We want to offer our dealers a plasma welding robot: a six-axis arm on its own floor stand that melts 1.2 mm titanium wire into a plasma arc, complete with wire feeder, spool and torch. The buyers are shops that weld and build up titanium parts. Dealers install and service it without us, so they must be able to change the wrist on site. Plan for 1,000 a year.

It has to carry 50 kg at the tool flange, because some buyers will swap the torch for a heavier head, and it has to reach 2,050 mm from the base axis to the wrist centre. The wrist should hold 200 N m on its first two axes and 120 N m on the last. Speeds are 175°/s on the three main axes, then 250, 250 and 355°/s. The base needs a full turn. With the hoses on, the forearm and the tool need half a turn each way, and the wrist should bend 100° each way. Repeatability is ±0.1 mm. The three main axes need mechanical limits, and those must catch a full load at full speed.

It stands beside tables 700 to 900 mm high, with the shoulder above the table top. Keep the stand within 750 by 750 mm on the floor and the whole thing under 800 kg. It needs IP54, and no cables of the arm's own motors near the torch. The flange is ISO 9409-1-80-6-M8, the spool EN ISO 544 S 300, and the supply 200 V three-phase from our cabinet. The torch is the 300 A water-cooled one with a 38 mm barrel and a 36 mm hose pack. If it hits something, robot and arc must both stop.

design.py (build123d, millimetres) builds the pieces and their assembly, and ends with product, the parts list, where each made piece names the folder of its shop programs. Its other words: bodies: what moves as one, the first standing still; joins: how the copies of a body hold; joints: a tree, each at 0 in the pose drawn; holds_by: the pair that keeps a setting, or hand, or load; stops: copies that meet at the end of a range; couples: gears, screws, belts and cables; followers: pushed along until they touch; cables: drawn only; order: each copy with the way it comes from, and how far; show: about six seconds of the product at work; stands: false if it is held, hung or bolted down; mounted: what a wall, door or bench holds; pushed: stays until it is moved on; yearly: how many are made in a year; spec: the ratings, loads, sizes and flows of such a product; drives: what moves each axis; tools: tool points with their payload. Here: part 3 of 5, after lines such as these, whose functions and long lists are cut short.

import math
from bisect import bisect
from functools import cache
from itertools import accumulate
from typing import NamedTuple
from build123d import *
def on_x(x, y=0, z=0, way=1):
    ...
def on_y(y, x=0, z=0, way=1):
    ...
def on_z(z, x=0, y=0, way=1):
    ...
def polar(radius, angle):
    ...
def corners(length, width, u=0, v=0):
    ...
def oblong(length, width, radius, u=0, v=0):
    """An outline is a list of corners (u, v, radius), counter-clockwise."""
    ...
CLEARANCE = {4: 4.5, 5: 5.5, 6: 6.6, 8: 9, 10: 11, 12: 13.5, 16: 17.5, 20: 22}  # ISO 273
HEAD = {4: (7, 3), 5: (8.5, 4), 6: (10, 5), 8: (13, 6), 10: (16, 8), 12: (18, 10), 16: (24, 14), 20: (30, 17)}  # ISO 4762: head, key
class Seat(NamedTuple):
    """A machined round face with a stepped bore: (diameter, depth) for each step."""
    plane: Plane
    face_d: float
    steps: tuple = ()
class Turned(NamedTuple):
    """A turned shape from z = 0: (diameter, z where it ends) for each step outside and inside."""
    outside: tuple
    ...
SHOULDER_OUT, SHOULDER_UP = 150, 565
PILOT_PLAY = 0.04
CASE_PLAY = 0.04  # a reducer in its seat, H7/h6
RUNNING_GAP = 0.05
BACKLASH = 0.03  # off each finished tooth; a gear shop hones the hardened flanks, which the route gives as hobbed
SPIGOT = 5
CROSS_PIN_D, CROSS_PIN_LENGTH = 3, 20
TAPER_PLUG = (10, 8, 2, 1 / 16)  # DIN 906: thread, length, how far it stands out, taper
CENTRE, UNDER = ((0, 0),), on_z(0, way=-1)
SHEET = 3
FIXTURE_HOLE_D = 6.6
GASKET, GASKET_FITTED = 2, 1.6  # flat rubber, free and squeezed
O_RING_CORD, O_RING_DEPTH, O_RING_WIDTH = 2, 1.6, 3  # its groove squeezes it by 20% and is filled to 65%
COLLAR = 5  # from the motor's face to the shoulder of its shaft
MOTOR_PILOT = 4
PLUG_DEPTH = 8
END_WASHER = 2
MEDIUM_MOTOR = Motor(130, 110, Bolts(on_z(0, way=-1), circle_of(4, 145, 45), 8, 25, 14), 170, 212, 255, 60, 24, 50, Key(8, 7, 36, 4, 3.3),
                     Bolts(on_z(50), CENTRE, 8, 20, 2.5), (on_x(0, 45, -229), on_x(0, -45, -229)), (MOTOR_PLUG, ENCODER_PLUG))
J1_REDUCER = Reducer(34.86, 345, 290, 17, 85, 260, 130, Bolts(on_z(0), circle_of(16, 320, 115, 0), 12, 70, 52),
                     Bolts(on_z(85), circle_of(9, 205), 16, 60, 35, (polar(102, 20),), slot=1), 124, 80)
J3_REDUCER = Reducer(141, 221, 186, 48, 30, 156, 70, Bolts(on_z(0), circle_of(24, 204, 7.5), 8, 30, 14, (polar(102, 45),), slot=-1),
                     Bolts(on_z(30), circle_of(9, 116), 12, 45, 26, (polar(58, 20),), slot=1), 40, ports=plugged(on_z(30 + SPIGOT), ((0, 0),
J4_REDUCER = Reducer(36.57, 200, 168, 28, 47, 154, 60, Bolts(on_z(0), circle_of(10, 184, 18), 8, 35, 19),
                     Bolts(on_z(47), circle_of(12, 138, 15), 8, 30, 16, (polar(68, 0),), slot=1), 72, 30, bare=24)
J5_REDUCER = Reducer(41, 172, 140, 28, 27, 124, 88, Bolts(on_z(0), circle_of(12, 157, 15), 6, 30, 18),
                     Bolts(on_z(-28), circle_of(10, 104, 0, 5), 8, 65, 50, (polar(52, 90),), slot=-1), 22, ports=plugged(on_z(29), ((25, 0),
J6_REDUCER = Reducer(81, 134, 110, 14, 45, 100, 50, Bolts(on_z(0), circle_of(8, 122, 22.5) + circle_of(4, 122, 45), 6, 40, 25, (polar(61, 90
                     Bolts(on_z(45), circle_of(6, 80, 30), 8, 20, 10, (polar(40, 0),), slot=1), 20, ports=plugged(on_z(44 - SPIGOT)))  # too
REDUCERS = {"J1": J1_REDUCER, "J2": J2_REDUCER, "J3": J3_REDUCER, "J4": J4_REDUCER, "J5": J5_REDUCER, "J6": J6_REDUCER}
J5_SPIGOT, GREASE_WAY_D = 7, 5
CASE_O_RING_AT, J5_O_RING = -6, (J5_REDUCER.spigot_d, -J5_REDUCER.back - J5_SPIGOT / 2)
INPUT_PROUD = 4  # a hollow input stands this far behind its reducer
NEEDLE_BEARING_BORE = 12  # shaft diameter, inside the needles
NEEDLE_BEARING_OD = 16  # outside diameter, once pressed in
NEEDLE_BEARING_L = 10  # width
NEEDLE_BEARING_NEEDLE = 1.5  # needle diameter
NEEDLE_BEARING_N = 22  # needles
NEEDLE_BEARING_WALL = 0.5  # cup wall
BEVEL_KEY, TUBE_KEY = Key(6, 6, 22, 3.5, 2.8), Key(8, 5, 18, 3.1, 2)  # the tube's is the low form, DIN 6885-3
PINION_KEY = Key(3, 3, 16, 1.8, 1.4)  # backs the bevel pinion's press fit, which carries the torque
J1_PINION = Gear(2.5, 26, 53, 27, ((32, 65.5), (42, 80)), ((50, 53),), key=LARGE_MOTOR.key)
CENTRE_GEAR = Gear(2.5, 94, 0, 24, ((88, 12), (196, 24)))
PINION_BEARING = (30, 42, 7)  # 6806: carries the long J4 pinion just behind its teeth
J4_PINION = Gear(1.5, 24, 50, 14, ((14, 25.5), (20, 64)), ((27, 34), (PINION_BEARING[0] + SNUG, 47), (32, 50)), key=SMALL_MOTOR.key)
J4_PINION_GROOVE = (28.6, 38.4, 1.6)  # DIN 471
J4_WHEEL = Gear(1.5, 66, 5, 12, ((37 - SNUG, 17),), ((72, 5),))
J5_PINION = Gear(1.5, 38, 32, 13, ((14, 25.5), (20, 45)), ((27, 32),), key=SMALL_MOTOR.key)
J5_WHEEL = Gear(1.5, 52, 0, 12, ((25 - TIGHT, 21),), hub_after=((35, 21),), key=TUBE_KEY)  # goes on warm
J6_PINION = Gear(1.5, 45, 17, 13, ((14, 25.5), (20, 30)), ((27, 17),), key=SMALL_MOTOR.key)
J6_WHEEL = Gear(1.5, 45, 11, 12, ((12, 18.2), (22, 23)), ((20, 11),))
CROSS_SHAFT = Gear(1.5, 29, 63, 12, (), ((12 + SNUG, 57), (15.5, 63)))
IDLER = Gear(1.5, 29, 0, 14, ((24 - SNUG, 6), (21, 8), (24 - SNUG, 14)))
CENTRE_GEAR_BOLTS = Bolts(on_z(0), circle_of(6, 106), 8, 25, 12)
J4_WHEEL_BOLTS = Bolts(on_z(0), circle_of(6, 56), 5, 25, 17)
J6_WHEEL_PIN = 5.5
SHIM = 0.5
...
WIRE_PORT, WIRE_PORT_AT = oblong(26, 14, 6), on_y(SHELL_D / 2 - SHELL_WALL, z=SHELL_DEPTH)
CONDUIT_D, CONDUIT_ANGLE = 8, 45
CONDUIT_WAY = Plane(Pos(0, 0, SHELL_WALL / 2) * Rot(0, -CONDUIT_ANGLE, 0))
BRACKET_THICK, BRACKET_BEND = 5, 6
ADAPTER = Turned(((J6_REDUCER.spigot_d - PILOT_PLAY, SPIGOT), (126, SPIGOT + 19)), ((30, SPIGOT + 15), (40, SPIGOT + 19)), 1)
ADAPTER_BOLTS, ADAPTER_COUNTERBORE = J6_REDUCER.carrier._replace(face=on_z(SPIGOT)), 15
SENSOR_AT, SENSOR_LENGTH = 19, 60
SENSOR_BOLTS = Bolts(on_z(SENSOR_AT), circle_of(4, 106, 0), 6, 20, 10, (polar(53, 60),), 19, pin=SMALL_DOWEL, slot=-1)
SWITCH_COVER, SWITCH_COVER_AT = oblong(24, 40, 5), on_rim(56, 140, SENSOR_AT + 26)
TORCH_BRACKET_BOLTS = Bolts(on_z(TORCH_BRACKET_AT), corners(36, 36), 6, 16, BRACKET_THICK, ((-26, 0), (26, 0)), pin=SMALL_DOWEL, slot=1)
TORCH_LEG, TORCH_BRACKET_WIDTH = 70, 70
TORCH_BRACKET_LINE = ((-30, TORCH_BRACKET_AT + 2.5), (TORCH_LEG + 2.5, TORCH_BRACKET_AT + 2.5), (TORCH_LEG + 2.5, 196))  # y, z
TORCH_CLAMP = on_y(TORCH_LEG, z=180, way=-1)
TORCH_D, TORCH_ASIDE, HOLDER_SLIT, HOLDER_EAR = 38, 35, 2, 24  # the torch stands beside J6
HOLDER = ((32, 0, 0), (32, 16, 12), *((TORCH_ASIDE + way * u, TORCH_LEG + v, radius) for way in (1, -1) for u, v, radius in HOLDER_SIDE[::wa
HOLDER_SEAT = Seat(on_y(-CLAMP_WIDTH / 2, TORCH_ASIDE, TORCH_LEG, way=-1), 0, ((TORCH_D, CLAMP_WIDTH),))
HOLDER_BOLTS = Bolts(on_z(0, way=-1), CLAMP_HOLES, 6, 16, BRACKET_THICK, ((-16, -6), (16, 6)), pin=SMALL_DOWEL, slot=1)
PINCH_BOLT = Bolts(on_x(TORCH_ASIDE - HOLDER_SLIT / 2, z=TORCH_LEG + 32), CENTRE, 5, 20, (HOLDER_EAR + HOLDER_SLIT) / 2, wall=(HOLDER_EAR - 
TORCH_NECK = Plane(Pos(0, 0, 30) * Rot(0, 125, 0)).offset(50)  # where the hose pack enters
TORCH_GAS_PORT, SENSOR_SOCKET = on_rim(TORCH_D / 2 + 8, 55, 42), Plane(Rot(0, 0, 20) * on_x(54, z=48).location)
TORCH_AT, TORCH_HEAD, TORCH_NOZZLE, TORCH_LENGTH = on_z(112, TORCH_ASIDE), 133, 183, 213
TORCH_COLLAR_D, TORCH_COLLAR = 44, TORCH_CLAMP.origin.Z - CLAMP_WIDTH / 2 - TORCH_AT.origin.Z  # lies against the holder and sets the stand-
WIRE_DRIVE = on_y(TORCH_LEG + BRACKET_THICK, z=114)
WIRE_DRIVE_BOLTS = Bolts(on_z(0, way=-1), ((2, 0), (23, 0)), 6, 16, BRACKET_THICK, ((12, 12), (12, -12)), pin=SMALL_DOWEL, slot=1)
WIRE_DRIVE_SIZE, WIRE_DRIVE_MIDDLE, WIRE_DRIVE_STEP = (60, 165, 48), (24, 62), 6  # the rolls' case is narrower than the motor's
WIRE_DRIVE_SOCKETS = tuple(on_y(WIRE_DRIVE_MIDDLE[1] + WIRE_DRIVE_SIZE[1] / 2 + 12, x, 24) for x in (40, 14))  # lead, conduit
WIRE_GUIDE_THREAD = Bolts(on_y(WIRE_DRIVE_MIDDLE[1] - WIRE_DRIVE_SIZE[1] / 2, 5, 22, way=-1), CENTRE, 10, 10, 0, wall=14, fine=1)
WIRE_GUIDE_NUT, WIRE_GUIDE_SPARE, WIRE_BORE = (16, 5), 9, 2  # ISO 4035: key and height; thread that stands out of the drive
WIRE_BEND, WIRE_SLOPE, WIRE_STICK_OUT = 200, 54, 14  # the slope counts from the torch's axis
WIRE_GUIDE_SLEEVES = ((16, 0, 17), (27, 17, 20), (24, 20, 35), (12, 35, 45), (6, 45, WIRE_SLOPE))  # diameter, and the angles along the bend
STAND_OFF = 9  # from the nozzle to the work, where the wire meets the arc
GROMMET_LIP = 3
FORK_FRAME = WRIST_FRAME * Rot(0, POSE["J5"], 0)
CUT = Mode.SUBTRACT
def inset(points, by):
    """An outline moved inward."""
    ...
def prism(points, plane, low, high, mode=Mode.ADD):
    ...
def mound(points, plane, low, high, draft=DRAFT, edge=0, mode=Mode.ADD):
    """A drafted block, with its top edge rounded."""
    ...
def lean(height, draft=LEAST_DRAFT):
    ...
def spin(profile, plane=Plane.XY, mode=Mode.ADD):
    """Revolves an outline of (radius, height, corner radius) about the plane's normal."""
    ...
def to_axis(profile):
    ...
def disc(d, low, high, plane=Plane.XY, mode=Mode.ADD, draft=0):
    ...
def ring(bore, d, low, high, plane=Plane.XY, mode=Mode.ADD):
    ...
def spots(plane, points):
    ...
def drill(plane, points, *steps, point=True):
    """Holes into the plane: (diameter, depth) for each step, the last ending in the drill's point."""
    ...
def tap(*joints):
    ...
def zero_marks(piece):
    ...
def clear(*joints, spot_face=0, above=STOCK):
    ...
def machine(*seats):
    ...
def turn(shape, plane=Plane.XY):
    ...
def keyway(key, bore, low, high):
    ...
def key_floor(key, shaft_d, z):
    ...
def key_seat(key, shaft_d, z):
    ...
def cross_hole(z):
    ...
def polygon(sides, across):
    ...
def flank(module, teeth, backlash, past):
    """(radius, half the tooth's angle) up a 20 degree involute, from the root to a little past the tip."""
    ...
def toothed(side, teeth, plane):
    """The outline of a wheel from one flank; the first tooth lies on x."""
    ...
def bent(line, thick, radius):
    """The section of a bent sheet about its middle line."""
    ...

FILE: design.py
# ---------------------------------------------------------------- gears and turned pieces

def cut_teeth(gear):
    face = on_z(gear.start)
    with BuildPart() as gaps:
        ring(gear.module * (gear.teeth - 3), gear.module * (gear.teeth + 3), 0, gear.width, face)
        extrude(toothed(flank(gear.module, gear.teeth, BACKLASH, 0.05), gear.teeth, face), amount=gear.width, dir=(0, 0, 1), mode=CUT)
    add(gaps.part, mode=CUT)


def spline_way(spline):
    """One flank of the broached hole that a spline slides in."""
    return flank(spline.module, spline.teeth, 0, spline.module / 4)


def cut_gear(gear):
    """A turned blank with its teeth and keyway."""
    turn(gear.blank)
    cut_teeth(gear)
    if gear.key:
        keyway(gear.key, gear.inside[0][0], 0, gear.blank.length)


def make_j1_pinion():
    with BuildPart() as pinion:
        cut_gear(J1_PINION)
    return pinion.part


def make_centre_gear():
    with BuildPart() as gear:
        cut_gear(CENTRE_GEAR)
        clear(CENTRE_GEAR_BOLTS)
    return gear.part


def make_j4_pinion():
    with BuildPart() as pinion:
        cut_gear(J4_PINION)
        groove(*J4_PINION_GROOVE, PINION_BEARING[1])
    return pinion.part


def make_pinion_support():
    with BuildPart() as support:
        turn(PINION_SUPPORT)
    return support.part


def make_j4_wheel():
    with BuildPart() as wheel:
        cut_gear(J4_WHEEL)
        clear(J4_WHEEL_BOLTS)
    return wheel.part


def make_j5_pinion():
    with BuildPart() as pinion:
        cut_gear(J5_PINION)
    return pinion.part


def make_j5_wheel():
    with BuildPart() as wheel:
        cut_gear(J5_WHEEL)
    return wheel.part


def make_j6_pinion():
    with BuildPart() as pinion:
        cut_gear(J6_PINION)
    return pinion.part


def make_j6_wheel():
    with BuildPart() as wheel:
        cut_gear(J6_WHEEL)
        cross_hole(J6_WHEEL_PIN)
    return wheel.part


def make_cross_shaft():
    with BuildPart() as shaft:
        cut_gear(CROSS_SHAFT)
        cross_hole(MITRE_PIN - CROSS_SHAFT_AT)
    return shaft.part


def make_idler():
    with BuildPart() as idler:
        cut_gear(IDLER)
    return idler.part


def groove(d, start, width, other_d):
    ring(min(d, other_d), max(d, other_d), start, start + width, mode=CUT)


def o_ring_groove(d, z):
    return d - 2 * O_RING_DEPTH, z - O_RING_WIDTH / 2, O_RING_WIDTH, d


def make_idler_pin():
    with BuildPart() as pin:
        turn(IDLER_PIN)
        groove(*IDLER_PIN_GROOVE, CROSS_BEARING[1])
    return pin.part


def make_quill():
    with BuildPart() as quill:
        turn(QUILL)
        groove(*o_ring_groove(*QUILL_O_RING))
        clear(QUILL_BOLTS)
    return quill.part


def make_bearing_sleeve():
    with BuildPart() as sleeve:
        turn(SLEEVE)
        groove(*SLEEVE_GROOVE, TUBE_BEARING[0])
        groove(*o_ring_groove(*SLEEVE_O_RING))
        clear(SLEEVE_BOLTS)
    return sleeve.part


def make_drive_tube():
    with BuildPart() as tube:
        turn(DRIVE_TUBE)
        for circlip in TUBE_GROOVES:
            groove(*circlip, TUBE_BEARING[1])
        key_seat(TUBE_KEY, TUBE_BEARING[0], TUBE_KEY_AT)
    return tube.part


def make_pinion_shaft():
    with BuildPart() as shaft:
        turn(PINION_SHAFT)
        groove(*SHAFT_GROOVE, TUBE_BEARING[1])
        groove(*TUBE_RELIEF, TUBE_BEARING[1])
        groove(*o_ring_groove(*SHAFT_O_RING)[:3], TUBE_BEARING[1])
        cut_teeth(TUBE_SPLINE)
        key_seat(PINION_KEY, BEVEL_PINION.bore, SHAFT_KEY_AT)
    return shaft.part


def make_mitre_shaft():
    with BuildPart() as shaft:
        turn(MITRE_SHAFT)
        groove(*MITRE_SHAFT_GROOVE, NEEDLE_BEARING_OD)
        groove(*ROD_RELIEF, NEEDLE_BEARING_OD)
        cut_teeth(ROD_SPLINE)
        cross_hole(MITRE_SHAFT_PIN)
    return shaft.part


def make_tube_coupling():
    with BuildPart() as coupling:
        turn(TUBE_COUPLING)
        extrude(toothed(spline_way(TUBE_SPLINE), TUBE_SPLINE.teeth, Plane.XY), amount=TUBE_COUPLING.length, dir=(0, 0, 1), mode=CUT)
    return coupling.part


def make_rod_coupling():
    with BuildPart() as coupling:
        turn(ROD_COUPLING)
        extrude(toothed(spline_way(ROD_SPLINE), ROD_SPLINE.teeth, Plane.XY), amount=ROD_COUPLING.length, dir=(0, 0, 1), mode=CUT)
        cross_hole(ROD_COUPLING_PIN)
    return coupling.part


def make_drive_rod():
    with BuildPart() as rod:
        turn(DRIVE_ROD)
        for z in ROD_PINS:
            cross_hole(z)
    return rod.part


def make_cable_tube():
    with BuildPart() as tube:
        turn(CABLE_TUBE)
        groove(*o_ring_groove(*CABLE_TUBE_O_RING))
        clear(CABLE_TUBE_BOLTS)
    return tube.part


def make_motor_flange():
    with BuildPart() as flange:
        turn(MOTOR_FLANGE)
        groove(*o_ring_groove(*MOTOR_FLANGE_O_RING))
        clear(MOTOR_FLANGE_BOLTS)
        tap(MEDIUM_MOTOR.bolts)
    return flange.part


def make_arm_stop():
    with BuildPart() as stop:
        turn(STOP)
    return stop.part


def make_elbow_stop():
    with BuildPart() as stop:
        turn(ELBOW_STOP)
    return stop.part


def make_stop_pin():
    with BuildPart() as pin:
        turn(STOP_PIN)
        groove(*STOP_PIN_GROOVE, TANG_D)
        for way in (-1, 1):
            prism(corners(TANG_D, TANG_D, way * (TANG_D + TANG_FLATS) / 2), Plane.XY, TANG_FROM, TANG_TO, CUT)
        disc(LOCK_PIN_D, -TANG_D, TANG_D, on_y(0, z=LOCK_PIN_AT), CUT)
    return pin.part


def make_tool_adapter():
    with BuildPart() as adapter:
        turn(ADAPTER)
        clear(ADAPTER_BOLTS, spot_face=ADAPTER_COUNTERBORE, above=SENSOR_AT - ADAPTER_BOLTS.grip)
        tap(SENSOR_BOLTS.at(on_z(SPIGOT)))
        zero_marks("Tool adapter")
    return adapter.part


def make_torch_holder():
    side = on_y(CLAMP_WIDTH / 2, way=-1)
    with BuildPart() as holder:
        prism(HOLDER, side, 0, CLAMP_WIDTH)
        machine(HOLDER_SEAT)
        prism(corners(HOLDER_SLIT, 2 * TORCH_D, TORCH_ASIDE, TORCH_LEG + TORCH_D), side, 0, CLAMP_WIDTH, CUT)
        clear(PINCH_BOLT)
        tap(PINCH_BOLT, HOLDER_BOLTS)
    return holder.part


# ---------------------------------------------------------------- sheet pieces

def plate(shape, thick, *holes, windows=()):
    """A flat piece, round if its shape is a diameter; holes are (diameter, points)."""
    if isinstance(shape, tuple):
        prism(shape, Plane.XY, 0, thick)
    else:
        disc(shape, 0, thick)
    for d, points in holes:
        drill(on_z(thick), points, (d, thick), point=False)
    for window in windows:
        prism(window, Plane.XY, 0, thick, CUT)


def holes_for(bolts):
    return CLEARANCE[bolts.d], [tuple(spot.origin)[:2] for spot in spots(bolts.face, bolts.points)]


def make_foot_plate():
    with BuildPart() as foot:
        plate(FOOT_PLATE, FOOT_THICK, (FOOT_HOLE_D, CENTRE), (ANCHOR_HOLE_D, ANCHORS), (FIXTURE_HOLE_D, FOOT_FIXTURE_HOLES))
    return foot.part


def make_top_plate():
    with BuildPart() as top:
        plate(TOP_PLATE, TOP_STOCK, (TOP_HOLE_D, CENTRE), (FIXTURE_HOLE_D, TOP_FIXTURE_HOLES))
        ring(TOP_LAND_D, 2 * math.hypot(*TOP_PLATE[0][:2]), TOP_THICK, TOP_STOCK, mode=CUT)
        tap(TOP_PLATE_BOLTS)
    return top.part


def make_column_half():
    with BuildPart() as half:
        prism(bent(COLUMN_LINE, COLUMN_WALL, COLUMN_BEND), Plane.XY, 0, COLUMN_HEIGHT)
    return half.part


def make_connector_panel():
    with BuildPart() as panel:
        plate(PANEL_OUTLINE, PANEL_THICK, holes_for(PANEL_BOLTS))
        for inlet, cutout in INLET_CUTOUTS.items():
            prism(cutout, inlet.at, 0, PANEL_THICK, CUT)
        prism(BATTERY_CUTOUT, BATTERY_AT, 0, PANEL_THICK, CUT)
        tap(*PANEL_FITTINGS)
    return panel.part


def make_stop_dog():
    with BuildSketch() as swept_tang:
        for angle in (-DOG_SWING, 0, DOG_SWING):
            Rectangle(TANG_FLATS, 2 * TANG_D, rotation=angle)
        Circle((TANG_D + DOG_PLAY) / 2, mode=Mode.INTERSECT)
    with BuildPart() as dog:
        plate(DOG, DOG_THICK)
        extrude(swept_tang.sketch, amount=DOG_THICK, mode=CUT)
    return dog.part


def make_stop_block():
    with BuildPart() as block:
        with BuildSketch() as frame:
            with Locations((BLOCK_MIDDLE, 0)):
                Rectangle(BLOCK_BAR, BLOCK_WIDTH)
            with Locations((BLOCK_HEAD, 0)):
                Rectangle(BLOCK_BAR, 2 * LEGS_AT[-1] + LEG_WIDTH)
            with Locations(*(((BLOCK_MIDDLE + BLOCK_HEAD) / 2, y) for y in LEGS_AT)):
                Rectangle(LEG_LENGTH, LEG_WIDTH)
            with Locations((PEG_MIDDLE, 0)):
                Rectangle(PEG_LENGTH + 2 * PEG_LAND, PEG_THICK + 2 * PEG_LAND)
            fillet(frame.vertices(), LEG_ROOT)
            Circle(BLOCK_RELIEF_D / 2, mode=CUT)
        extrude(amount=BLOCK_THICK)
        clear(BLOCK_BOLTS._replace(dowels=()), spot_face=BLOCK_COUNTERBORE, above=BLOCK_THICK - BLOCK_BOLTS.grip)
        drill(on_z(BLOCK_THICK), BLOCK_BOLTS.dowels, (BLOCK_BOLTS.pin.d, BLOCK_THICK), point=False)
    return block.part


def make_stop_peg():
    with BuildPart() as peg:
        prism(oblong(PEG_LENGTH, PEG_THICK, PEG_EDGE), Plane.XY, 0, PEG_HEIGHT)
    return peg.part


def shim(d, pilot_d, bolts):
    plate(d, SHIM, (round(pilot_d) + 0.4, CENTRE), (CLEARANCE[bolts.d], bolts.points + bolts.dowels))


def make_sleeve_shim():
    with BuildPart() as washer:
        shim(FOREARM_NOSE_SEAT.steps[0][0] - 1, SLEEVE.outside[1][0], SLEEVE_BOLTS)
    return washer.part


def make_quill_shim():
    with BuildPart() as washer:
        shim(QUILL.outside[1][0], QUILL.outside[0][0], QUILL_BOLTS)
    return washer.part


def make_j6_shim():
    with BuildPart() as washer:
        shim(J6_REDUCER.flange_d, J6_REDUCER.body_d, J6_REDUCER.case)
    return washer.part


def make_arm_lid():
    with BuildPart() as lid:
        plate(ARM_LID_D, SHEET, holes_for(ARM_LID_BOLTS))
    return lid.part


def make_barrel_lid():
    with BuildPart() as lid:
        plate(BARREL_LID_D, SHEET, holes_for(BARREL_LID_BOLTS))
    return lid.part


def make_rear_lid():
    with BuildPart() as lid:
        plate(REAR_LID_OUTLINE, SHEET, holes_for(REAR_LID_BOLTS), (HARNESS_HOLE_D, GLANDS), (LID_SOCKET.outside[0][0] + 0.3, [LID_SOCKET_AT]))
    return lid.part


def make_panel_gasket():
    with BuildPart() as gasket:
        plate(PANEL_OUTLINE, GASKET, holes_for(PANEL_BOLTS), windows=(PANEL_WINDOW,))
    return gasket.part


def make_barrel_gasket():
    with BuildPart() as gasket:
        plate(BARREL_LID_D, GASKET, holes_for(BARREL_LID_BOLTS), (BARREL_MOUTH, CENTRE))
    return gasket.part


def make_rear_gasket():
    with BuildPart() as gasket:
        plate(REAR_LID_OUTLINE, GASKET, holes_for(REAR_LID_BOLTS), windows=(REAR_WINDOW,))
    return gasket.part


def make_feeder_plate():
    with BuildPart() as shelf:
        plate(FEEDER_PLATE, FEEDER_PLATE_THICK, holes_for(FEEDER_PLATE_BOLTS), holes_for(FEEDER_BOLTS.at(FEEDER_AT)))
    return shelf.part


def make_hose_plate():
    with BuildPart() as bracket:
        plate(HOSE_PLATE, HOSE_PLATE_THICK, holes_for(HOSE_PLATE_BOLTS), holes_for(VALVE_BOLTS.at(on_z(0, *VALVE_AT))), holes_for(CLAMP_BOLTS.at(HOSE_CLAMP)))
    return bracket.part


def make_harness_guard():
    with BuildPart() as guard:
        prism(bent(GUARD_LINE, GUARD_THICK, GUARD_BEND), on_x(GUARD_FROM), 0, GUARD_WIDTH)
        clear(GUARD_BOLTS)
        tap(GUARD_CLIP_BOLT.at(GUARD_CLIP))
    return guard.part

def make_spool_bracket():
    with BuildPart() as bracket:
        prism(bent(SPOOL_BRACKET_LINE, SPOOL_BRACKET_THICK, SPOOL_BRACKET_BEND), Plane.XY, SHOULDER_UP, SPOOL.origin.Z + SPOOL_D / 2)
        prism(SPOOL_BRACKET_SIDE, on_x(0), 0, 2 * SHOULDER_OUT, Mode.INTERSECT)
        clear(SPOOL_BRACKET_BOLTS, SPOOL_HUB_BOLT.at(SPOOL))
    return bracket.part


def make_torch_bracket():
    with BuildPart() as bracket:
        prism(bent(TORCH_BRACKET_LINE, BRACKET_THICK, BRACKET_BEND), on_x(0), -TORCH_BRACKET_WIDTH / 2, TORCH_BRACKET_WIDTH / 2)
        clear(TORCH_BRACKET_BOLTS, WIRE_DRIVE_BOLTS.at(WIRE_DRIVE), HOLDER_BOLTS.at(TORCH_CLAMP))
    return bracket.part


def shell_profile(wall):
    rim, (step, band) = SHELL_D / 2 - wall, SHELL_BAND
    side = [(rim - by - lean(below, SHELL_DRAFT), SHELL_DEPTH - below) for by, below in ((step, band + 2 * step), (0, band), (0, 0))]
    return (0, wall), (rim - step - lean(SHELL_DEPTH - wall, SHELL_DRAFT), wall, SHELL_EDGE - wall), *side, (0, SHELL_DEPTH)


def make_spool_shell():
    with BuildPart() as shell:
        spin(shell_profile(0))
        spin(shell_profile(SHELL_WALL), mode=CUT)
        disc(CLEARANCE[SPOOL_HUB_BOLT.d], 0, SHELL_WALL, mode=CUT)
        prism(WIRE_PORT, WIRE_PORT_AT, -SHELL_WALL, 2 * SHELL_WALL, CUT)
    return shell.part


# ---------------------------------------------------------------- bought drive units

def make_motor_stator(motor):
    flange = motor.bolts.grip
    with BuildPart() as stator:
        prism(oblong(motor.square, motor.square, motor.square / 9), Plane.XY, -flange, 0)
        prism(polygon(8, motor.square - 4), Plane.XY, -motor.stator, -flange)
        turn(Turned(((motor.pilot_d - PILOT_PLAY, MOTOR_PILOT + 1),)), on_z(-1))
        disc(motor.square * 0.55, 12 - motor.stator, -flange - 8, mode=CUT)
        disc(motor.shaft_d + 6 + RUNNING_GAP, -motor.stator, MOTOR_PILOT, mode=CUT)
        clear(motor.bolts)
    return stator.part


def make_motor_rotor(motor):
    with BuildPart() as rotor:
        turn(Turned(((motor.shaft_d, motor.shaft),)))
        disc(motor.shaft_d + 6, -motor.brake, COLLAR)
        disc(motor.square * 0.55 - 1, 12 + RUNNING_GAP - motor.stator, -motor.bolts.grip - 8 - RUNNING_GAP)  # magnets
        disc(motor.square * 0.7, -motor.stator - 12, -motor.stator - 6)  # brake disc
        disc(10, -motor.brake - 12, -motor.brake)
        disc(motor.cap_d - 20, -motor.brake - 12, -motor.brake - 10)  # code disc
        key_seat(motor.key, motor.shaft_d, (COLLAR + motor.shaft) / 2)
        tap(motor.end_screw)
    return rotor.part


def make_motor_brake(motor):
    with BuildPart() as brake:
        prism(polygon(8, motor.square - 5), Plane.XY, -motor.brake, -motor.stator)
        disc(motor.square * 0.7 + 2, -motor.stator - 12.2, -motor.stator - 5.8, mode=CUT)
        disc(motor.shaft_d + 8, -motor.brake, -motor.stator, mode=CUT)
    return brake.part


def make_motor_encoder(motor):
    with BuildPart() as encoder:
        mound([(*corner, 5) for corner in polygon(8, motor.cap_d)], on_z(0, way=-1), motor.brake, motor.encoder, edge=3)
        for socket, plug in zip(motor.sockets, motor.plugs):
            (x, y, z), half = socket.origin, plug.d / 2 + 1
            if socket.z_dir.Z:
                disc(2 * half, -14, 0, socket)
            else:
                prism(corners(22, abs(y) + half, x - 11, (y + math.copysign(half, y)) / 2), Plane.XY, z - half, -motor.brake)
            disc(plug.thread, -PLUG_DEPTH - 2, 0, socket, CUT)
        disc(motor.cap_d - 14, -motor.brake - 18, -motor.brake, mode=CUT)
    return encoder.part


def make_encoder_board(motor):
    with BuildPart() as board:
        disc(motor.cap_d - 14, -motor.brake - 18, -motor.brake - 16.4)
        prism(corners(9, 9, motor.cap_d / 2 - 16), Plane.XY, -motor.brake - 16.4, -motor.brake - 13)  # read head
    return board.part


def make_motor_plug(size):
    with BuildPart() as plug:
        turn(Turned(((size.thread, PLUG_DEPTH), (size.d, PLUG_DEPTH + size.length / 2), (size.d * 0.75, PLUG_DEPTH + size.length))), on_z(-PLUG_DEPTH))
    return plug.part


def main_bearings(reducer, gap, mode):
    """The two rows of angular-contact balls between case and carrier."""
    ball = round(reducer.carrier_d / 36)
    with BuildSketch(Plane.XZ) as rows:
        with Locations(*((reducer.carrier_d / 2, z) for z in (ball + 4 + reducer.skirt - reducer.back, reducer.case.grip - ball - 4))):
            Circle(ball + gap)
    revolve(rows.sketch, Axis.Z, mode=mode)


def make_reducer_case(reducer):
    pilot, flange = reducer.body_d - CASE_PLAY, reducer.case.grip
    back = reducer.back - (3 if reducer is J5_REDUCER else 0)
    length = back + reducer.out - reducer.bare
    with BuildPart() as case:
        turn(Turned(((pilot, back), (reducer.flange_d, back + flange), (pilot, length)), ((reducer.carrier_d + 2 * RUNNING_GAP, length),), 1), on_z(-back))
        main_bearings(reducer, 0, Mode.ADD)
        if reducer is not J5_REDUCER:
            groove(*o_ring_groove(reducer.body_d, CASE_O_RING_AT))
        clear(reducer.case)
        drill(on_z(flange), reducer.case.dowels, (reducer.case.pin.d, flange), point=False)
        if reducer is J3_REDUCER:
            tap(MOTOR_FLANGE_ON_REDUCER)
    return case.part


def reducer_input(reducer, gap, mode):
    disc(reducer.input_d + 2 * gap, -reducer.back, 12 + gap, mode=mode)
    disc(reducer.input_d + 10 + 2 * gap, -gap, 8 + gap, mode=mode)


def make_reducer_carrier(reducer):
    with BuildPart() as carrier:
        if reducer is J5_REDUCER:
            turn(Turned(((reducer.spigot_d - PILOT_PLAY, J5_SPIGOT), (reducer.carrier_d, J5_SPIGOT + reducer.back + reducer.out))), on_z(-reducer.back - J5_SPIGOT))
            groove(*o_ring_groove(*J5_O_RING))
            clear(reducer.carrier, spot_face=15, above=reducer.back + reducer.out - reducer.carrier.grip)
            disc(BEVEL_WHEEL.hub_d + 16, -reducer.back - J5_SPIGOT, -reducer.back, mode=CUT)
            disc(BEVEL_WHEEL.hub_d + 2, -reducer.back, BEVEL_WHEEL.back + J5_CASE.origin.Y + 1, mode=CUT)
            turn(Turned(((72, 4),), edge=1.5), on_z(reducer.out - 2))
        else:
            turn(Turned(((reducer.carrier_d, reducer.back + reducer.out - reducer.skirt),)), on_z(reducer.skirt - reducer.back))
            tap(reducer.carrier)
            if reducer is J6_REDUCER:
                machine(Seat(reducer.carrier.face, 0, ((reducer.spigot_d, SPIGOT + 1),)))
            else:
                turn(Turned(((reducer.spigot_d - PILOT_PLAY, SPIGOT + 1),)), on_z(reducer.out - 1))
        main_bearings(reducer, RUNNING_GAP, CUT)
        reducer_input(reducer, RUNNING_GAP, CUT)
        if reducer.ports:
            tap(reducer.ports)
            drill(reducer.ports.face, reducer.ports.points, (GREASE_WAY_D, reducer.back + reducer.out + SPIGOT))
        if reducer.bore:
            disc(reducer.bore, 0, reducer.out + SPIGOT, mode=CUT)
        if reducer is J1_REDUCER:
            tap(CABLE_TUBE_ON_REDUCER)
        if reducer is J4_REDUCER:
            disc(SLEEVE_SEAL[1], reducer.out + SPIGOT - 8, reducer.out + SPIGOT, mode=CUT)
    return carrier.part


def make_hollow_input(reducer, gear, bolts):
    with BuildPart() as shaft:
        reducer_input(reducer, 0, Mode.ADD)
        disc(reducer.input_d, -INPUT_PROUD, 0, bolts.face)
        turn(Turned(((gear.inside[0][0] - PILOT_PLAY, SPIGOT + 1),)), bolts.face.offset(-1))
        disc(reducer.bore, -reducer.back - INPUT_PROUD - SPIGOT, reducer.out, mode=CUT)
        tap(bolts)
    return shaft.part


def make_keyed_input(reducer, motor, motor_face):
    with BuildPart() as shaft:
        reducer_input(reducer, 0, Mode.ADD)
        disc(reducer.input_d, motor_face + COLLAR + 1, -reducer.back)
        machine(Seat(on_z(motor_face + COLLAR + 1, way=-1), 0, ((motor.shaft_d, motor.shaft - COLLAR),)))
        keyway(motor.key, motor.shaft_d, motor_face, motor_face + motor.shaft)
    return shaft.part


def make_j5_input():
    shoulder = BEVEL_WHEEL.back + SHIM + J5_CASE.origin.Y
    with BuildPart() as shaft:
        reducer_input(J5_REDUCER, 0, Mode.ADD)
        split(bisect_by=on_z(shoulder))
        disc(BEVEL_WHEEL.bore, BEVEL_WHEEL_SCREW.face.origin.Z, shoulder)
        key_seat(BEVEL_KEY, BEVEL_WHEEL.bore, BEVEL_KEY_AT)
        tap(BEVEL_WHEEL_SCREW)
    return shaft.part


def make_j6_input():
    apex = CROSS_AT[1] - J6_CASE.origin.X
    with BuildPart() as shaft:
        reducer_input(J6_REDUCER, 0, Mode.ADD)
        disc(J6_REDUCER.input_d, apex + MITRE.back, -J6_REDUCER.back)
        disc(MITRE.bore, apex + MITRE.front, apex + MITRE.back)
        cross_hole(apex + MITRE_PIN)
    return shaft.part


def make_bevel_gear(gear, key=None):
    cone = math.atan2(gear.teeth, gear.mate)
    pitch, heel = gear.module * gear.teeth / 2, gear.module * gear.mate / 2
    toe = 1 - gear.width / math.hypot(pitch, heel)
    on_back_cone = lambda height, share=1: (share * (pitch + height * math.cos(cone)), share * (heel - height * math.sin(cone)))
    tip, root = gear.module, -1.6 * gear.module
    side = []
    for r, half in flank(gear.module, gear.teeth / math.cos(cone), 1.5 * BACKLASH, 0.05):
        radius, z = on_back_cone(r - pitch / math.cos(cone))
        side.append((radius / z, half * r / radius))
    hub = max(on_back_cone(root)[1], gear.rim)
    with BuildPart() as gaps:
        spin((on_back_cone(root, toe - 0.05), on_back_cone(root, 1.05), on_back_cone(2 * tip, 1.05), on_back_cone(2 * tip, toe - 0.05)))
        loft([toothed([(slope * z, half) for slope, half in side], gear.teeth, on_z(z)) for z in (heel * 0.4, heel * 1.4)], ruled=True, mode=CUT)
    with BuildPart() as bevel:
        spin(tuple(dict.fromkeys(((gear.bore / 2, gear.front), (on_back_cone(root, toe)[0] - 0.5, gear.front), on_back_cone(tip, toe), on_back_cone(tip), on_back_cone(root),
                                  (on_back_cone(root)[0], hub), (gear.hub_d / 2, hub), (gear.hub_d / 2, gear.back - gear.collar), (gear.collar_d / 2, gear.back - gear.collar),
                                  (gear.collar_d / 2, gear.back), (gear.bore / 2, gear.back)))))
        add(gaps.part, mode=CUT)
        if key:
            keyway(key, gear.bore, 0, gear.back)
        else:
            cross_hole(MITRE_PIN)
    return bevel.part


# ---------------------------------------------------------------- standard parts

def make_screw(d, length):
    head, key = HEAD[d]
    with BuildPart() as screw:
        spin(to_axis(((d / 2 - 0.5, -length), (d / 2, 0.5 - length), (d / 2, 0), (head / 2, 0), (head / 2, 0.9 * d), (head / 2 - 0.08 * d, d))))
        prism(polygon(6, key), Plane.XY, 0.45 * d, d, CUT)
    return screw.part


def make_set_screw(d, length):
    with BuildPart() as screw:
        turn(Turned(((d, length),), edge=d / 8), on_z(-length))
        prism(polygon(6, d / 2), Plane.XY, -d / 2, 0, CUT)
    return screw.part


def make_nut():
    with BuildPart() as nut:
        prism(polygon(6, 10), Plane.XY, 0, 5.2)
        spin(to_axis(((4.7, 5.2), (4.7, 7, 0.7))))  # holds the nylon ring
        disc(6, 0, 7, mode=CUT)
    return nut.part


def make_thin_nut(d, key, height):
    with BuildPart() as nut:
        prism(polygon(6, key), Plane.XY, 0, height)
        disc(d, 0, height, mode=CUT)
    return nut.part


def make_ring(bore, d, width):
    with BuildPart() as washer:
        ring(bore, d, 0, width)
    return washer.part


def make_pin(d, length):
    with BuildPart() as pin:
        turn(Turned(((d, length),), edge=d / 10))
    return pin.part


def make_key(key):
    with BuildPart() as feather:
        with BuildSketch():
            SlotOverall(key.length, key.width)
        extrude(amount=key.height)
    return feather.part


def make_circlip(groove_d, free_d, thick, lug):
    """Its band runs from the groove's floor to free_d, and its two lugs stand further that way."""
    with BuildPart() as clip:
        ring(min(groove_d, free_d), max(groove_d, free_d), 0, thick)
        middle = (groove_d + math.copysign(lug + 0.1, free_d - groove_d)) / 2
        eyes = [polar(middle, way * math.degrees(math.asin((lug / 2 + 1.2) / middle))) for way in (-1, 1)]
        for eye in spots(Plane.XY, eyes):
            disc(lug - 0.1, 0, thick, eye)
        drill(on_z(thick), eyes, (0.45 * lug, thick), point=False)
        prism(corners(groove_d, 2, groove_d / 2), Plane.XY, 0, thick, CUT)
    return clip.part


def make_inner_ring(bore, d, width):
    return make_ring(bore, bore + 0.32 * (d - bore), width)


def make_outer_ring(bore, d, width):
    """With the room of the balls and their cage"""
    with BuildPart() as outer:
        turn(Turned(((d, width),), ((bore + 0.66 * (d - bore), 0.4), (bore + 0.32 * (d - bore) + RUNNING_GAP, width - 0.4), (bore + 0.66 * (d - bore), width)), 0.3))
    return outer.part


def ball_track(bore, d, width, gap, mode):
    with Locations((0, 0, width / 2)):
        Torus((bore + d) / 4, (d - bore) / 7 + gap, mode=mode)


def make_tracked_inner_ring(*size):
    with BuildPart() as inner:
        add(make_inner_ring(*size))
        ball_track(*size, RUNNING_GAP / 2, CUT)
    return inner.part


def make_tracked_outer_ring(*size):
    """With its balls, where they locate a ring or a shaft along the axis."""
    with BuildPart() as outer:
        add(make_outer_ring(*size))
        ball_track(*size, 0, Mode.ADD)
    return outer.part


def make_thrust_shaft_washer():
    bore, d, height = THRUST_BEARING
    return make_ring(bore, d - 0.2, 0.3 * height)


def make_thrust_housing_washer():
    """With the room of the balls and their cage"""
    bore, d, height = THRUST_BEARING
    with BuildPart() as washer:
        ring(bore + 0.2, d, 0.7 * height, height)
        ring(bore + 2, d - 2, 0.3 * height, 0.7 * height)
    return washer.part


def make_wave_washer():
    wave = (WAVE_WASHER_HIGH - WAVE_WASHER_T) / 2
    rims = [Edge.make_spline([(*polar(d / 2, angle), wave + polar(wave, 3 * angle)[0]) for angle in range(0, 360, 10)], periodic=True) for d in (WAVE_WASHER_ID, WAVE_WASHER_OD)]
    with BuildPart() as washer:
        extrude(Face.make_surface_from_curves(*rims), amount=WAVE_WASHER_T, dir=(0, 0, 1))
    return washer.part


def make_needle_bearing_cup():
    with BuildPart() as cup:
        Cylinder(NEEDLE_BEARING_OD / 2, NEEDLE_BEARING_L)
        fillet(cup.edges().filter_by(GeomType.CIRCLE), 0.8 * NEEDLE_BEARING_WALL)  # drawn and rolled over
        Cylinder(NEEDLE_BEARING_OD / 2 - NEEDLE_BEARING_WALL, NEEDLE_BEARING_L - 2 * NEEDLE_BEARING_WALL, mode=Mode.SUBTRACT)
        Cylinder(NEEDLE_BEARING_BORE / 2 + 0.2 * NEEDLE_BEARING_NEEDLE, NEEDLE_BEARING_L, mode=Mode.SUBTRACT)  # the lips keep the cage in
    return Pos(0, 0, NEEDLE_BEARING_L / 2) * cup.part


def make_needle_bearing_needles():
    middle, room = (NEEDLE_BEARING_BORE + NEEDLE_BEARING_NEEDLE) / 2, NEEDLE_BEARING_L - 2 * NEEDLE_BEARING_WALL
    with BuildPart() as needles:
        Cylinder(middle + 0.25 * NEEDLE_BEARING_NEEDLE, room - 0.2)  # the cage
        Cylinder(middle - 0.2 * NEEDLE_BEARING_NEEDLE, room, mode=Mode.SUBTRACT)
        with PolarLocations(middle, NEEDLE_BEARING_N):
            Cylinder(NEEDLE_BEARING_NEEDLE / 2 - 0.01, room - 0.4 * NEEDLE_BEARING_NEEDLE - 0.6)
    return Pos(0, 0, NEEDLE_BEARING_L / 2) * needles.part


def make_lip_seal(bore, d, width):
    r, room = bore / 2, (d - bore) / 2
    case = ((0.93, 0), (1, 0.1), (1, 0.9), (0.93, 1), (0.74, 1), (0.74, 0.28))
    lip = ((0.3, 0.28), (0.3, 0.95), (0.23, 0.95), (0, 0.72), (0.2, 0.28), (0.22, 0))
    with BuildPart() as seal:
        spin((*((r + a * room, b * width) for a, b in case), *((r + a * width, b * width) for a, b in lip)))
    return seal.part


def make_o_ring(bore):
    with BuildPart() as o_ring:
        Torus((bore + O_RING_CORD) / 2, O_RING_CORD / 2)
    return o_ring.part


def make_eye_bolt():
    with BuildPart() as eye:
        with Locations(on_x(0, z=26)):
            Torus(21, 6)
        disc(60, -5, 0, mode=CUT)
        spin(to_axis(((5, -EYE_BOLTS.length), (6, 1 - EYE_BOLTS.length), (6, 0), (15, 0), (15, 4), (8, 9))))
    return eye.part


def make_screw_plug():
    with BuildPart() as plug:
        turn(Turned(((10, 8), (14, 11))), on_z(-8))
        prism(polygon(6, 5), Plane.XY, -2, 3, CUT)
    return plug.part


def make_taper_plug():
    d, length, proud, taper = TAPER_PLUG
    with BuildPart() as plug:
        spin(to_axis(tuple(((d + z * taper) / 2, z) for z in (proud - length, proud))))
        prism(polygon(6, 5), Plane.XY, proud - length / 2, proud, CUT)
    return plug.part


def make_buffer():
    with BuildPart() as buffer:
        spin(to_axis(((BUFFER_BOLT.d / 2, -BUFFER_BOLT.length), (BUFFER_BOLT.d / 2, 0), (BUFFER_D / 2, 0), (BUFFER_D / 2, BUFFER_HEIGHT, 3))))
    return buffer.part


def make_clamp_half():
    with BuildPart() as half:
        prism(corners(CLAMP_LENGTH, CLAMP_WIDTH), Plane.XY, 0, CLAMP_CENTRE)
        disc(HOSE_CLAMP_BORE, -CLAMP_WIDTH, CLAMP_WIDTH, on_y(0, z=CLAMP_CENTRE), CUT)
        drill(on_z(CLAMP_CENTRE), CLAMP_HOLES, (CLEARANCE[6], CLAMP_CENTRE), point=False)
    return half.part


def make_harness_clip(bore, centre, bolt, rings=(0,)):
    ends = [y + math.copysign(8, y) for _, y in bolt.points] + [0]
    with BuildPart() as clip:
        plate(corners(CLIP_WIDTH, max(ends) - min(ends), 0, (max(ends) + min(ends)) / 2), CLIP_BAND, holes_for(bolt))
        for y in rings:
            disc(bore + 2 * CLIP_BAND - 0.4, -CLIP_WIDTH / 2, CLIP_WIDTH / 2, on_x(0, y, centre))
        for y in rings:
            disc(bore, -CLIP_WIDTH / 2, CLIP_WIDTH / 2, on_x(0, y, centre), CUT)
    return clip.part


def make_grommet(size):
    bore, hole, wall = size
    lip, lip_d = GROMMET_LIP, hole + 2 * GROMMET_LIP
    with BuildPart() as grommet:
        turn(Turned(((lip_d, lip), (hole, lip + wall), (lip_d, 2 * lip + wall)), ((bore, 2 * lip + wall),), 0.8), on_z(-lip))
    return grommet.part


def make_conduit_grommet():
    with BuildPart() as grommet:
        prism(WIRE_PORT, Plane.XY, 0, SHELL_WALL)
        for low in (-GROMMET_LIP, SHELL_WALL):
            prism(inset(WIRE_PORT, -GROMMET_LIP), Plane.XY, low, low + GROMMET_LIP)
        disc(CONDUIT_D + 4, 3, 26, CONDUIT_WAY)
        disc(CONDUIT_D, -26, 26, CONDUIT_WAY, CUT)
    return grommet.part


def make_lid_socket():
    with BuildPart() as socket:
        turn(LID_SOCKET)
        drill(on_z(LID_SOCKET.length), CENTRE, (SENSOR_PLUG.thread, PLUG_DEPTH + 2), point=False)
    return socket.part


def make_gland():
    """Body, sealing ring, split insert and dome nut as one"""
    with BuildPart() as gland:
        spin(to_axis(((GLAND_THREAD / 2, -GLAND_STUD), (GLAND_THREAD / 2, 0), (GLAND_KEY / 2 - 1, 0), (GLAND_KEY / 2 - 1, GLAND_HEIGHT, 9))))
        for low, high in ((1, 11), (13, 29)):
            prism(polygon(6, GLAND_KEY), Plane.XY, low, high)
        disc(CLIP_BORE, -GLAND_STUD, GLAND_HEIGHT, mode=CUT)
    return gland.part


def make_ring_terminal_bare_lug():
    end = RING_TERMINAL_BARE_L - RING_TERMINAL_BARE_B / 2
    with BuildPart() as lug:
        with BuildSketch():
            Circle(RING_TERMINAL_BARE_B / 2)
            with Locations((RING_TERMINAL_BARE_B / 4, 0)):
                Rectangle(RING_TERMINAL_BARE_B / 2 + 0.2, RING_TERMINAL_BARE_B)
            Circle(RING_TERMINAL_BARE_HOLE / 2, mode=Mode.SUBTRACT)
        extrude(amount=RING_TERMINAL_BARE_T)
        with BuildSketch(Plane.YZ.offset(RING_TERMINAL_BARE_B / 2)):  # the flat palm opens into the tube
            with Locations((0, RING_TERMINAL_BARE_T / 2)):
                RectangleRounded(RING_TERMINAL_BARE_B, RING_TERMINAL_BARE_T, 0.2 * RING_TERMINAL_BARE_T)
        with BuildSketch(Plane.YZ.offset(end - RING_TERMINAL_BARE_BARREL)):
            with Locations((0, RING_TERMINAL_BARE_TUBE / 2)):
                RectangleRounded(RING_TERMINAL_BARE_TUBE, RING_TERMINAL_BARE_TUBE, RING_TERMINAL_BARE_TUBE / 2 - 0.02)  # as good as round
        loft()
        with BuildSketch(Plane.YZ.offset(end - RING_TERMINAL_BARE_BARREL)):
            with Locations((0, RING_TERMINAL_BARE_TUBE / 2)):
                Circle(RING_TERMINAL_BARE_TUBE / 2)
        extrude(amount=RING_TERMINAL_BARE_BARREL)
        with BuildSketch(Plane.YZ.offset(end)):
            with Locations((0, RING_TERMINAL_BARE_TUBE / 2)):
                Circle(RING_TERMINAL_BARE_INNER / 2)
        extrude(amount=-RING_TERMINAL_BARE_BARREL, mode=Mode.SUBTRACT)
        with Locations((end - RING_TERMINAL_BARE_BARREL + 1.3, 0, RING_TERMINAL_BARE_TUBE)):
            Cylinder(0.8, RING_TERMINAL_BARE_TUBE, mode=Mode.SUBTRACT)  # to see that the wire is home
    return lug.part


def make_inlet(size):
    """With both locking levers open, and in one with it"""
    tip = size.screws / 2 + 5 + LEVER_SWING
    with BuildPart() as lever:
        prism(oblong(LEVER_LENGTH, 12, 5, tip - LEVER_LENGTH / 2, LEVER_PIVOT), on_y(0, way=-1), -LEVER_WIDTH / 2, LEVER_WIDTH / 2)
        prism(corners(2 * tip - 20, LEVER_WIDTH - 8), Plane.XY, 0, INLET_HEIGHT, CUT)
        disc(6, 2 - LEVER_WIDTH / 2, LEVER_WIDTH / 2 - 2, on_y(0, tip - LEVER_LENGTH + 6, LEVER_PIVOT))
    with BuildPart() as inlet:
        add([lever.part, Rot(0, 0, 180) * lever.part])
        prism(oblong(size.screws + 10, INLET_WIDTH, 4), Plane.XY, 0, INLET_FLANGE)
        prism(inset(INLET_CUTOUTS[size], 0.5), Plane.XY, -INLET_DEPTH, INLET_HEIGHT)
        prism(inset(INLET_CUTOUTS[size], 2.5), Plane.XY, 12, INLET_HEIGHT, CUT)
        with BuildSketch(on_z(12)):
            for d, points in size.contacts:
                with Locations(*points):
                    Circle(d / 2)
        extrude(amount=10)
        clear(INLET_BOLTS[size])
    return inlet.part


def make_battery_box():
    with BuildPart() as box:
        prism(BATTERY_FLANGE, Plane.XY, 0, BATTERY_BOLTS.grip)
        prism(inset(BATTERY_CUTOUT, 0.5), Plane.XY, -CELL_LENGTH, 0)
        drill(on_z(BATTERY_BOLTS.grip), CELLS, (CELL_D + 0.6, CELL_LENGTH), point=False)
        clear(BATTERY_BOLTS)
        tap(BATTERY_LID_BOLTS)
    return box.part


def make_battery_lid():
    with BuildPart() as lid:
        plate(BATTERY_CUTOUT, BATTERY_LID_BOLTS.grip, holes_for(BATTERY_LID_BOLTS))
    return lid.part


def make_cell():
    with BuildPart() as cell:
        turn(Turned(((CELL_D, CELL_LENGTH - 1.5), (7, CELL_LENGTH))))
    return cell.part


# ---------------------------------------------------------------- welding equipment

def make_wire_feeder():
    top = FEEDER_SIDE[1][1]
    with BuildPart() as cover_seam:
        prism(inset(FEEDER_SIDE, -1), on_y(0, way=-1), -0.5, 0.5)
        prism(inset(FEEDER_SIDE, 1), on_y(0, way=-1), -0.5, 0.5, CUT)
    with BuildPart() as feeder:
        prism(FEEDER_SIDE, on_y(0, way=-1), -FEEDER_WIDTH / 2, FEEDER_WIDTH / 2)
        fillet(feeder.edges().filter_by(Plane.XZ), 7)
        add([Pos(0, way * (FEEDER_WIDTH / 2 - FEEDER_COVER)) * cover_seam.part for way in (-1, 1)], mode=CUT)
        for seam in (-84, 52):  # edges of the lid
            prism(corners(400, 2, 0, seam), on_z(top), -1.5, 1, CUT)
        prism(oblong(80, 84, 4, -8, -24), on_z(top), -1, 1, CUT)  # window over the rolls
        for x in (-122, 106):  # latches
            mound(oblong(34, 26, 5, x, -52), on_z(top), -1, 9, 10)
        spin(to_axis(((27, -15), (27, 30, 3), (19, 34), (17, 95), (8, OUTLET_LENGTH))), FEEDER_OUTLET)
        for socket in (FEEDER_INLET, FEEDER_SUPPLY, *FEEDER_SOCKETS):
            ring(10, 20, -38, 0, socket)
        (foot, *_), (brow, *_) = FEEDER_SIDE[:2]
        for y, z in FEEDER_FRONT_SCREWS:
            spin(to_axis(((4.5, -4), (4.5, 3, 2))), on_x(foot + (brow - foot) * z / top, y, z))
        for way in (-1, 1):
            for x, z in FEEDER_SIDE_SCREWS:
                spin(to_axis(((4.5, -4), (4.5, 3, 2))), on_y(way * FEEDER_WIDTH / 2, x, z, way))
        tap(FEEDER_BOLTS)
    return feeder.part


def make_gas_valve():
    length, width, height = VALVE_SIZE
    with BuildPart() as valve:
        mound(oblong(length, width, 6), Plane.XY, 0, height - 16, edge=3)
        spin(to_axis(((20, -17), (20, 0, 4))), VALVE_COIL)
        for port in VALVE_PORTS:
            ring(6, 13, -11, 0, port)
        tap(VALVE_BOLTS)
    return valve.part


def make_spool_spindle():
    with BuildPart() as spindle:
        turn(SPOOL_SPINDLE, on_z(SHELL_WALL))
        tap(SPOOL_HUB_BOLT, SPOOL_LID_BOLT)
    return spindle.part


def make_spool_hub():
    flange = SPOOL_HUB.outside[0][1]
    with BuildPart() as hub:
        turn(SPOOL_HUB)
        turn(Turned(((DRIVE_HOLE_D - 0.5, flange + 14),)), DRIVE_HOLE_AT)
    return hub.part


def make_wire_spool():
    with BuildPart() as spool:
        turn(Turned(((SPOOL_D, 4), (SPOOL_D - 50, SPOOL_WIDTH - 4), (SPOOL_D, SPOOL_WIDTH)), ((SPOOL_BORE, SPOOL_WIDTH),), 1))
        for low, high in ((0, SPOOL_WIDTH / 2 - 3), (SPOOL_WIDTH / 2 + 3, SPOOL_WIDTH)):
            ring(SPOOL_BORE + 20, 200, low, high, mode=CUT)
        disc(2 * DRIVE_HOLE_D, 0, SPOOL_WIDTH, DRIVE_HOLE_AT)
        disc(DRIVE_HOLE_D, 0, SPOOL_WIDTH, DRIVE_HOLE_AT, CUT)
    return spool.part


def make_collision_sensor():
    with BuildPart() as sensor:
        turn(Turned(((ADAPTER.inside[1][0] - PILOT_PLAY, 3), (120, 3 + SENSOR_BOLTS.grip), (92, 44), (76, 3 + SENSOR_LENGTH)), edge=1), on_z(SENSOR_AT - 3))
        ring(5, 10, -12, 0, SENSOR_SOCKET)
        mound(SWITCH_COVER, SWITCH_COVER_AT, -18, 0, edge=2)
        clear(SENSOR_BOLTS)
        tap(TORCH_BRACKET_BOLTS)
    return sensor.part


def make_torch_body():
    with BuildPart() as torch:
        turn(Turned(((28, 24), (TORCH_D, TORCH_HEAD)), edge=2))
        disc(TORCH_COLLAR_D, TORCH_COLLAR - 5, TORCH_COLLAR)
        disc(26, -50, 0, TORCH_NECK)
        ring(6, 12, -12, 0, TORCH_GAS_PORT)
    return torch.part


def make_torch_head():
    with BuildPart() as head:
        turn(Turned(((TORCH_D - 4, TORCH_NOZZLE - TORCH_HEAD),), edge=1), on_z(TORCH_HEAD))
    return head.part

def make_torch_nozzle():
    with BuildPart() as nozzle:
        spin(((3, TORCH_NOZZLE), (15, TORCH_NOZZLE), (15, TORCH_LENGTH - 14), (9, TORCH_LENGTH), (1.5, TORCH_LENGTH)))
        turn(Turned(((TORCH_D - 0.5, 8),), ((20, 8),), 1), on_z(TORCH_LENGTH - 20))  # ring of the gas cup
    return nozzle.part


def make_wire_drive():
    width, length, height = WIRE_DRIVE_SIZE
    u, v = WIRE_DRIVE_MIDDLE
    with BuildPart() as drive:
        mound(oblong(width, length, 6, u, v), Plane.XY, 0, height, 1, 4)
        prism(corners(2 * width, 2, u, v - 8), on_z(height), -1.5, 1, CUT)
        prism(corners(WIRE_DRIVE_STEP, length / 2, u + (width - WIRE_DRIVE_STEP) / 2, v - 8 - length / 4), Plane.XY, 0, height, CUT)
        prism(oblong(18, 48, 5, u - 13, v - 46), on_z(height), -1, 1, CUT)  # window over the rolls
        for socket in WIRE_DRIVE_SOCKETS:
            ring(8, 16, -15, 0, socket)
        tap(WIRE_DRIVE_BOLTS, WIRE_GUIDE_THREAD)
    return drive.part


def make_wire_guide():
    arc, inside = WIRE_GUIDE_THREAD.at(WIRE_DRIVE).face.to_local_coords(TORCH_AT.offset(TORCH_LENGTH + STAND_OFF).origin), WIRE_GUIDE_THREAD.length
    toward, (cos, sin) = Vector(arc.X, arc.Y), polar(1, WIRE_SLOPE)
    to_arc = (toward.length - WIRE_BEND * (1 - cos)) / sin
    start = Plane((0, 0, arc.Z - to_arc * cos - WIRE_BEND * sin), toward, (0, 0, 1))
    pivot = Axis(start.origin + start.x_dir * WIRE_BEND, start.y_dir)

    def across(angle):
        return Plane(start.location * Pos(WIRE_BEND, 0) * Rot(0, angle, 0) * Pos(-WIRE_BEND, 0))

    with BuildPart() as guide:
        disc(WIRE_GUIDE_THREAD.d, -inside, WIRE_GUIDE_SPARE)
        disc(WIRE_GUIDE_SLEEVES[0][0], WIRE_GUIDE_SPARE, start.origin.Z)
        spin(to_axis(((WIRE_GUIDE_SLEEVES[-1][0] / 2, 0), (WIRE_BORE, to_arc - WIRE_STICK_OUT))), across(WIRE_SLOPE))
        for d, first, last in (*WIRE_GUIDE_SLEEVES, (WIRE_BORE, 0, WIRE_SLOPE)):
            with BuildSketch(across(first)):
                Circle(d / 2)
            revolve(axis=pivot, revolution_arc=last - first, mode=CUT if d == WIRE_BORE else Mode.ADD)
        disc(WIRE_BORE, -inside, start.origin.Z, mode=CUT)
        disc(WIRE_BORE, 0, to_arc, across(WIRE_SLOPE), CUT)
    return guide.part


# ---------------------------------------------------------------- the copies, in the order in which they are put together

PLACES = {}  # piece: where each copy stands
BODIES = {"base": []}
JOINS = []
UP, DOWN = (0, 0, 1), (0, 0, -1)


def point(frame, *at):
    return (frame * Pos(*at)).position


def heading(frame, way=UP):
    return (point(frame, *way) - frame.position).normalized()


def copy_of(piece, link, place):
    PLACES.setdefault(piece, []).append(place)
    BODIES.setdefault(link, []).append(f"{piece}-{len(PLACES[piece])}")
    return BODIES[link][-1]


def step(copies, place, way, travel):
    return {"put": copies, "from": heading(place, way), "travel": travel}


def put(piece, link, place, way=UP, travel=60, **joined):
    """One copy, which comes from a direction of its own; joined names what it is pressed, snapped or welded to."""
    name = copy_of(piece, link, place)
    JOINS.extend([name, other, kind] for kind, others in joined.items() for other in others.split(", "))
    return step([name], place, way, travel)


def group(name, steps, place, way, travel):
    return [{"group": name, "steps": steps}, step(["@" + name], place, way, travel)]


def places_on(frame, plane, points):
    return [frame * spot.location for spot in spots(plane, points)]


def screws(link, frame, bolts, piece=None):
    places = places_on(frame, bolts.face.offset(bolts.grip), bolts.points)
    return step([copy_of(piece or f"Screw M{bolts.d}x{bolts.length}", link, place) for place in places], places[0], UP, bolts.length + 2)


def singly(several, **more):
    return [{**several, "put": [name], **more} for name in several["put"]]


def dowels(link, frame, bolts, tight_in):
    piece, _, length = bolts.pin
    return [put(piece, link, place, DOWN if bolts.slot < 0 else UP, length, press=tight_in) for place in places_on(frame, bolts.face.offset(-length / 2), bolts.dowels)]


def key_in(shaft, link, place, key, shaft_d, z, end=None):
    """A key whose seat lies in a recess comes along the shaft from that end."""
    pressed = put(f"Key {key.width}x{key.length}", link, place * key_floor(key, shaft_d, z).location, travel=10, press=shaft)
    return {"put": pressed["put"], "path": [pressed["from"] * (key.in_shaft + 0.5), heading(place, end) * 2 * key.length]} if end else pressed


def cross_pin(link, place, z, through):
    return put("Spring pin", link, place * on_x(-CROSS_PIN_LENGTH / 2, z=z).location, travel=25, press=through)


def bearing(kind, place, outer, inner, way=UP, travel=30):
    """Both rings: outer and inner are (link, the copy that the ring is pressed to, or None where it slides)."""
    rings = []
    for side, (link, seat) in (("outer", outer), ("inner", inner)):
        rings.append(copy_of(f"{kind} {side} ring", link, place))
        if seat:
            JOINS.append([rings[-1], seat, "press"])
    return step(rings, place, way, travel)


def needle_bearing(link, place, seat, way=UP):
    parts = [copy_of(f"Needle bearing {part}", link, place) for part in ("cup", "needles")]
    JOINS.append([parts[0], seat, "press"])
    return step(parts, place, way, 40)


def thrust_bearing(place, way, travel):
    """Between a hub on an inner shaft, at z = 0, and the end of the hollow shaft round it."""
    return step([copy_of("Thrust bearing shaft washer", "drive rod", place), copy_of("Thrust bearing housing washer", "drive tube", place)], place, way, travel)


def wave_washer(thrust):
    """Behind the thrust bearing that stands at this place."""
    return put("Wave washer", "drive rod", thrust * Pos(0, 0, -(WAVE_WASHER_GAP + WAVE_WASHER_HIGH) / 2), DOWN)


def meshed(wheel, pinion, angle, turned=0):
    """How far a pinion that lies at this angle from its wheel is turned, so that their teeth engage."""
    return Rot(0, 0, angle + 180 + (180 - (turned - angle) * wheel.teeth) / pinion.teeth)


def o_ring(name, link, place, z, way=UP, travel=80):
    return put(f"{name} O-ring", link, place * Pos(0, 0, z), way, travel)


def reducer_steps(axis, links, case, carrier, shaft):
    """A reducer with its O-ring and grease plugs; links carry the case, the carrier and the input.
    Its dowels are pressed in first, while their backs are free for the anvil."""
    parts = [copy_of(f"{axis} reducer {part}", link, place) for part, link, place in zip(("case", "carrier", "input"), links, (case, carrier, shaft))]
    seat = (links[1], carrier, J5_O_RING[1]) if axis == "J5" else (links[0], case, CASE_O_RING_AT)
    ports = REDUCERS[axis].ports
    pins = dowels(links[1], carrier, REDUCERS[axis].carrier, parts[1]) + dowels(links[0], case, REDUCERS[axis].case, parts[0])
    return [{"put": parts}, *pins, o_ring(axis, *seat, DOWN), *([screws(links[1], carrier, ports, "Screw plug")] if ports else [])]


def motor_steps(axis, size, motor, link, face, turned=Rot(), pinion=False):
    """A motor gets its key, O-ring and pinion on the bench, and is then bolted on and plugged in."""
    shaft, rotor = face * turned, f"{axis} rotor"
    parts = [copy_of(f"{size} motor {part}", link, face) for part in ("stator", "brake", "encoder", "encoder board")] + [copy_of(f"{size} motor rotor", rotor, shaft)]
    steps = [{"put": parts}, key_in(parts[-1], rotor, shaft, motor.key, motor.shaft_d, (COLLAR + motor.shaft) / 2),
             put(f"{size} motor O-ring", link, face * Pos(0, 0, O_RING_DEPTH / 2), travel=80)]
    if pinion:
        at = shaft * Pos(0, 0, COLLAR)
        gear = [put(f"{axis} pinion", rotor, at, travel=80)]
        if axis == "J4":
            _, start, width = J4_PINION_GROOVE
            gear = group("J4 pinion", [*gear, bearing("Pinion bearing", at * Pos(0, 0, start + width), (link, None), (rotor, "J4 pinion-1"), DOWN, 60),
                                       put("Circlip 30", rotor, at * Pos(0, 0, start + 0.1), DOWN, snap="J4 pinion-1")], at, UP, 80)
        steps += [*gear,
                  put(f"{size} end washer", rotor, shaft * Pos(0, 0, motor.shaft + motor.end_screw.grip - END_WASHER)),
                  {**screws(rotor, shaft, motor.end_screw), "travel": 60}]
    SOCKETS[axis] = [face * socket.location for socket in motor.sockets]
    return [*group(f"{axis} motor", steps, face, DOWN, 100), screws(link, face, motor.bolts),
            *(put(plug.piece, link, socket, travel=12) for socket, plug in zip(SOCKETS[axis], motor.plugs))]


def quill_steps(number, link):
    """A quill with its shim, bearings, cross shaft and mitre gear."""
    quill = FORK_FRAME * on_y(MITRE.back, CROSS_AT[number - 1]).location
    apex = quill * Pos(0, 0, -MITRE.back) * Rot(0, 0, HALF_MITRE_TOOTH)
    seats = ("fork", f"Quill-{number}"), (link, f"Cross shaft-{number}")
    steps = [put("Quill", "fork", quill),
             o_ring("Quill", "fork", quill, QUILL_O_RING[1], DOWN),
             bearing("Cross bearing", quill, *seats, DOWN),
             bearing("Cross bearing", quill * Pos(0, 0, QUILL.length - CROSS_BEARING[2]), *seats),
             put("Cross shaft", link, apex * Pos(0, 0, CROSS_SHAFT_AT), travel=70),
             put("Mitre gear", link, apex, DOWN),
             cross_pin(link, apex, MITRE_PIN, f"Cross shaft-{number}, Mitre gear-{number}")]
    return [put("Quill shim", "fork", quill * QUILL_BOLTS.face.location), *group(f"quill {number}", steps, quill, UP, 100), {**screws("fork", quill, QUILL_BOLTS), "travel": 40}]


def clip_steps(link, frame, seat, bolt=CLIP_BOLT, piece="Harness clip"):
    return [put(piece, link, frame * seat.location, travel=30), screws(link, frame, bolt.at(seat))]


def earth_steps(link, place):
    return [put("Earth terminal", link, place, travel=30), put("Serrated washer", link, place * Pos(0, 0, RING_TERMINAL_BARE_T), travel=30), screws(link, place, EARTH_BOLT)]


def cover_steps(piece, link, place, bolts, travel=30):
    return [put(piece, link, place, travel=travel), *singly(screws(link, place, bolts))]


SOCKETS = {}
HALF_MITRE_TOOTH = 180 / MITRE.teeth
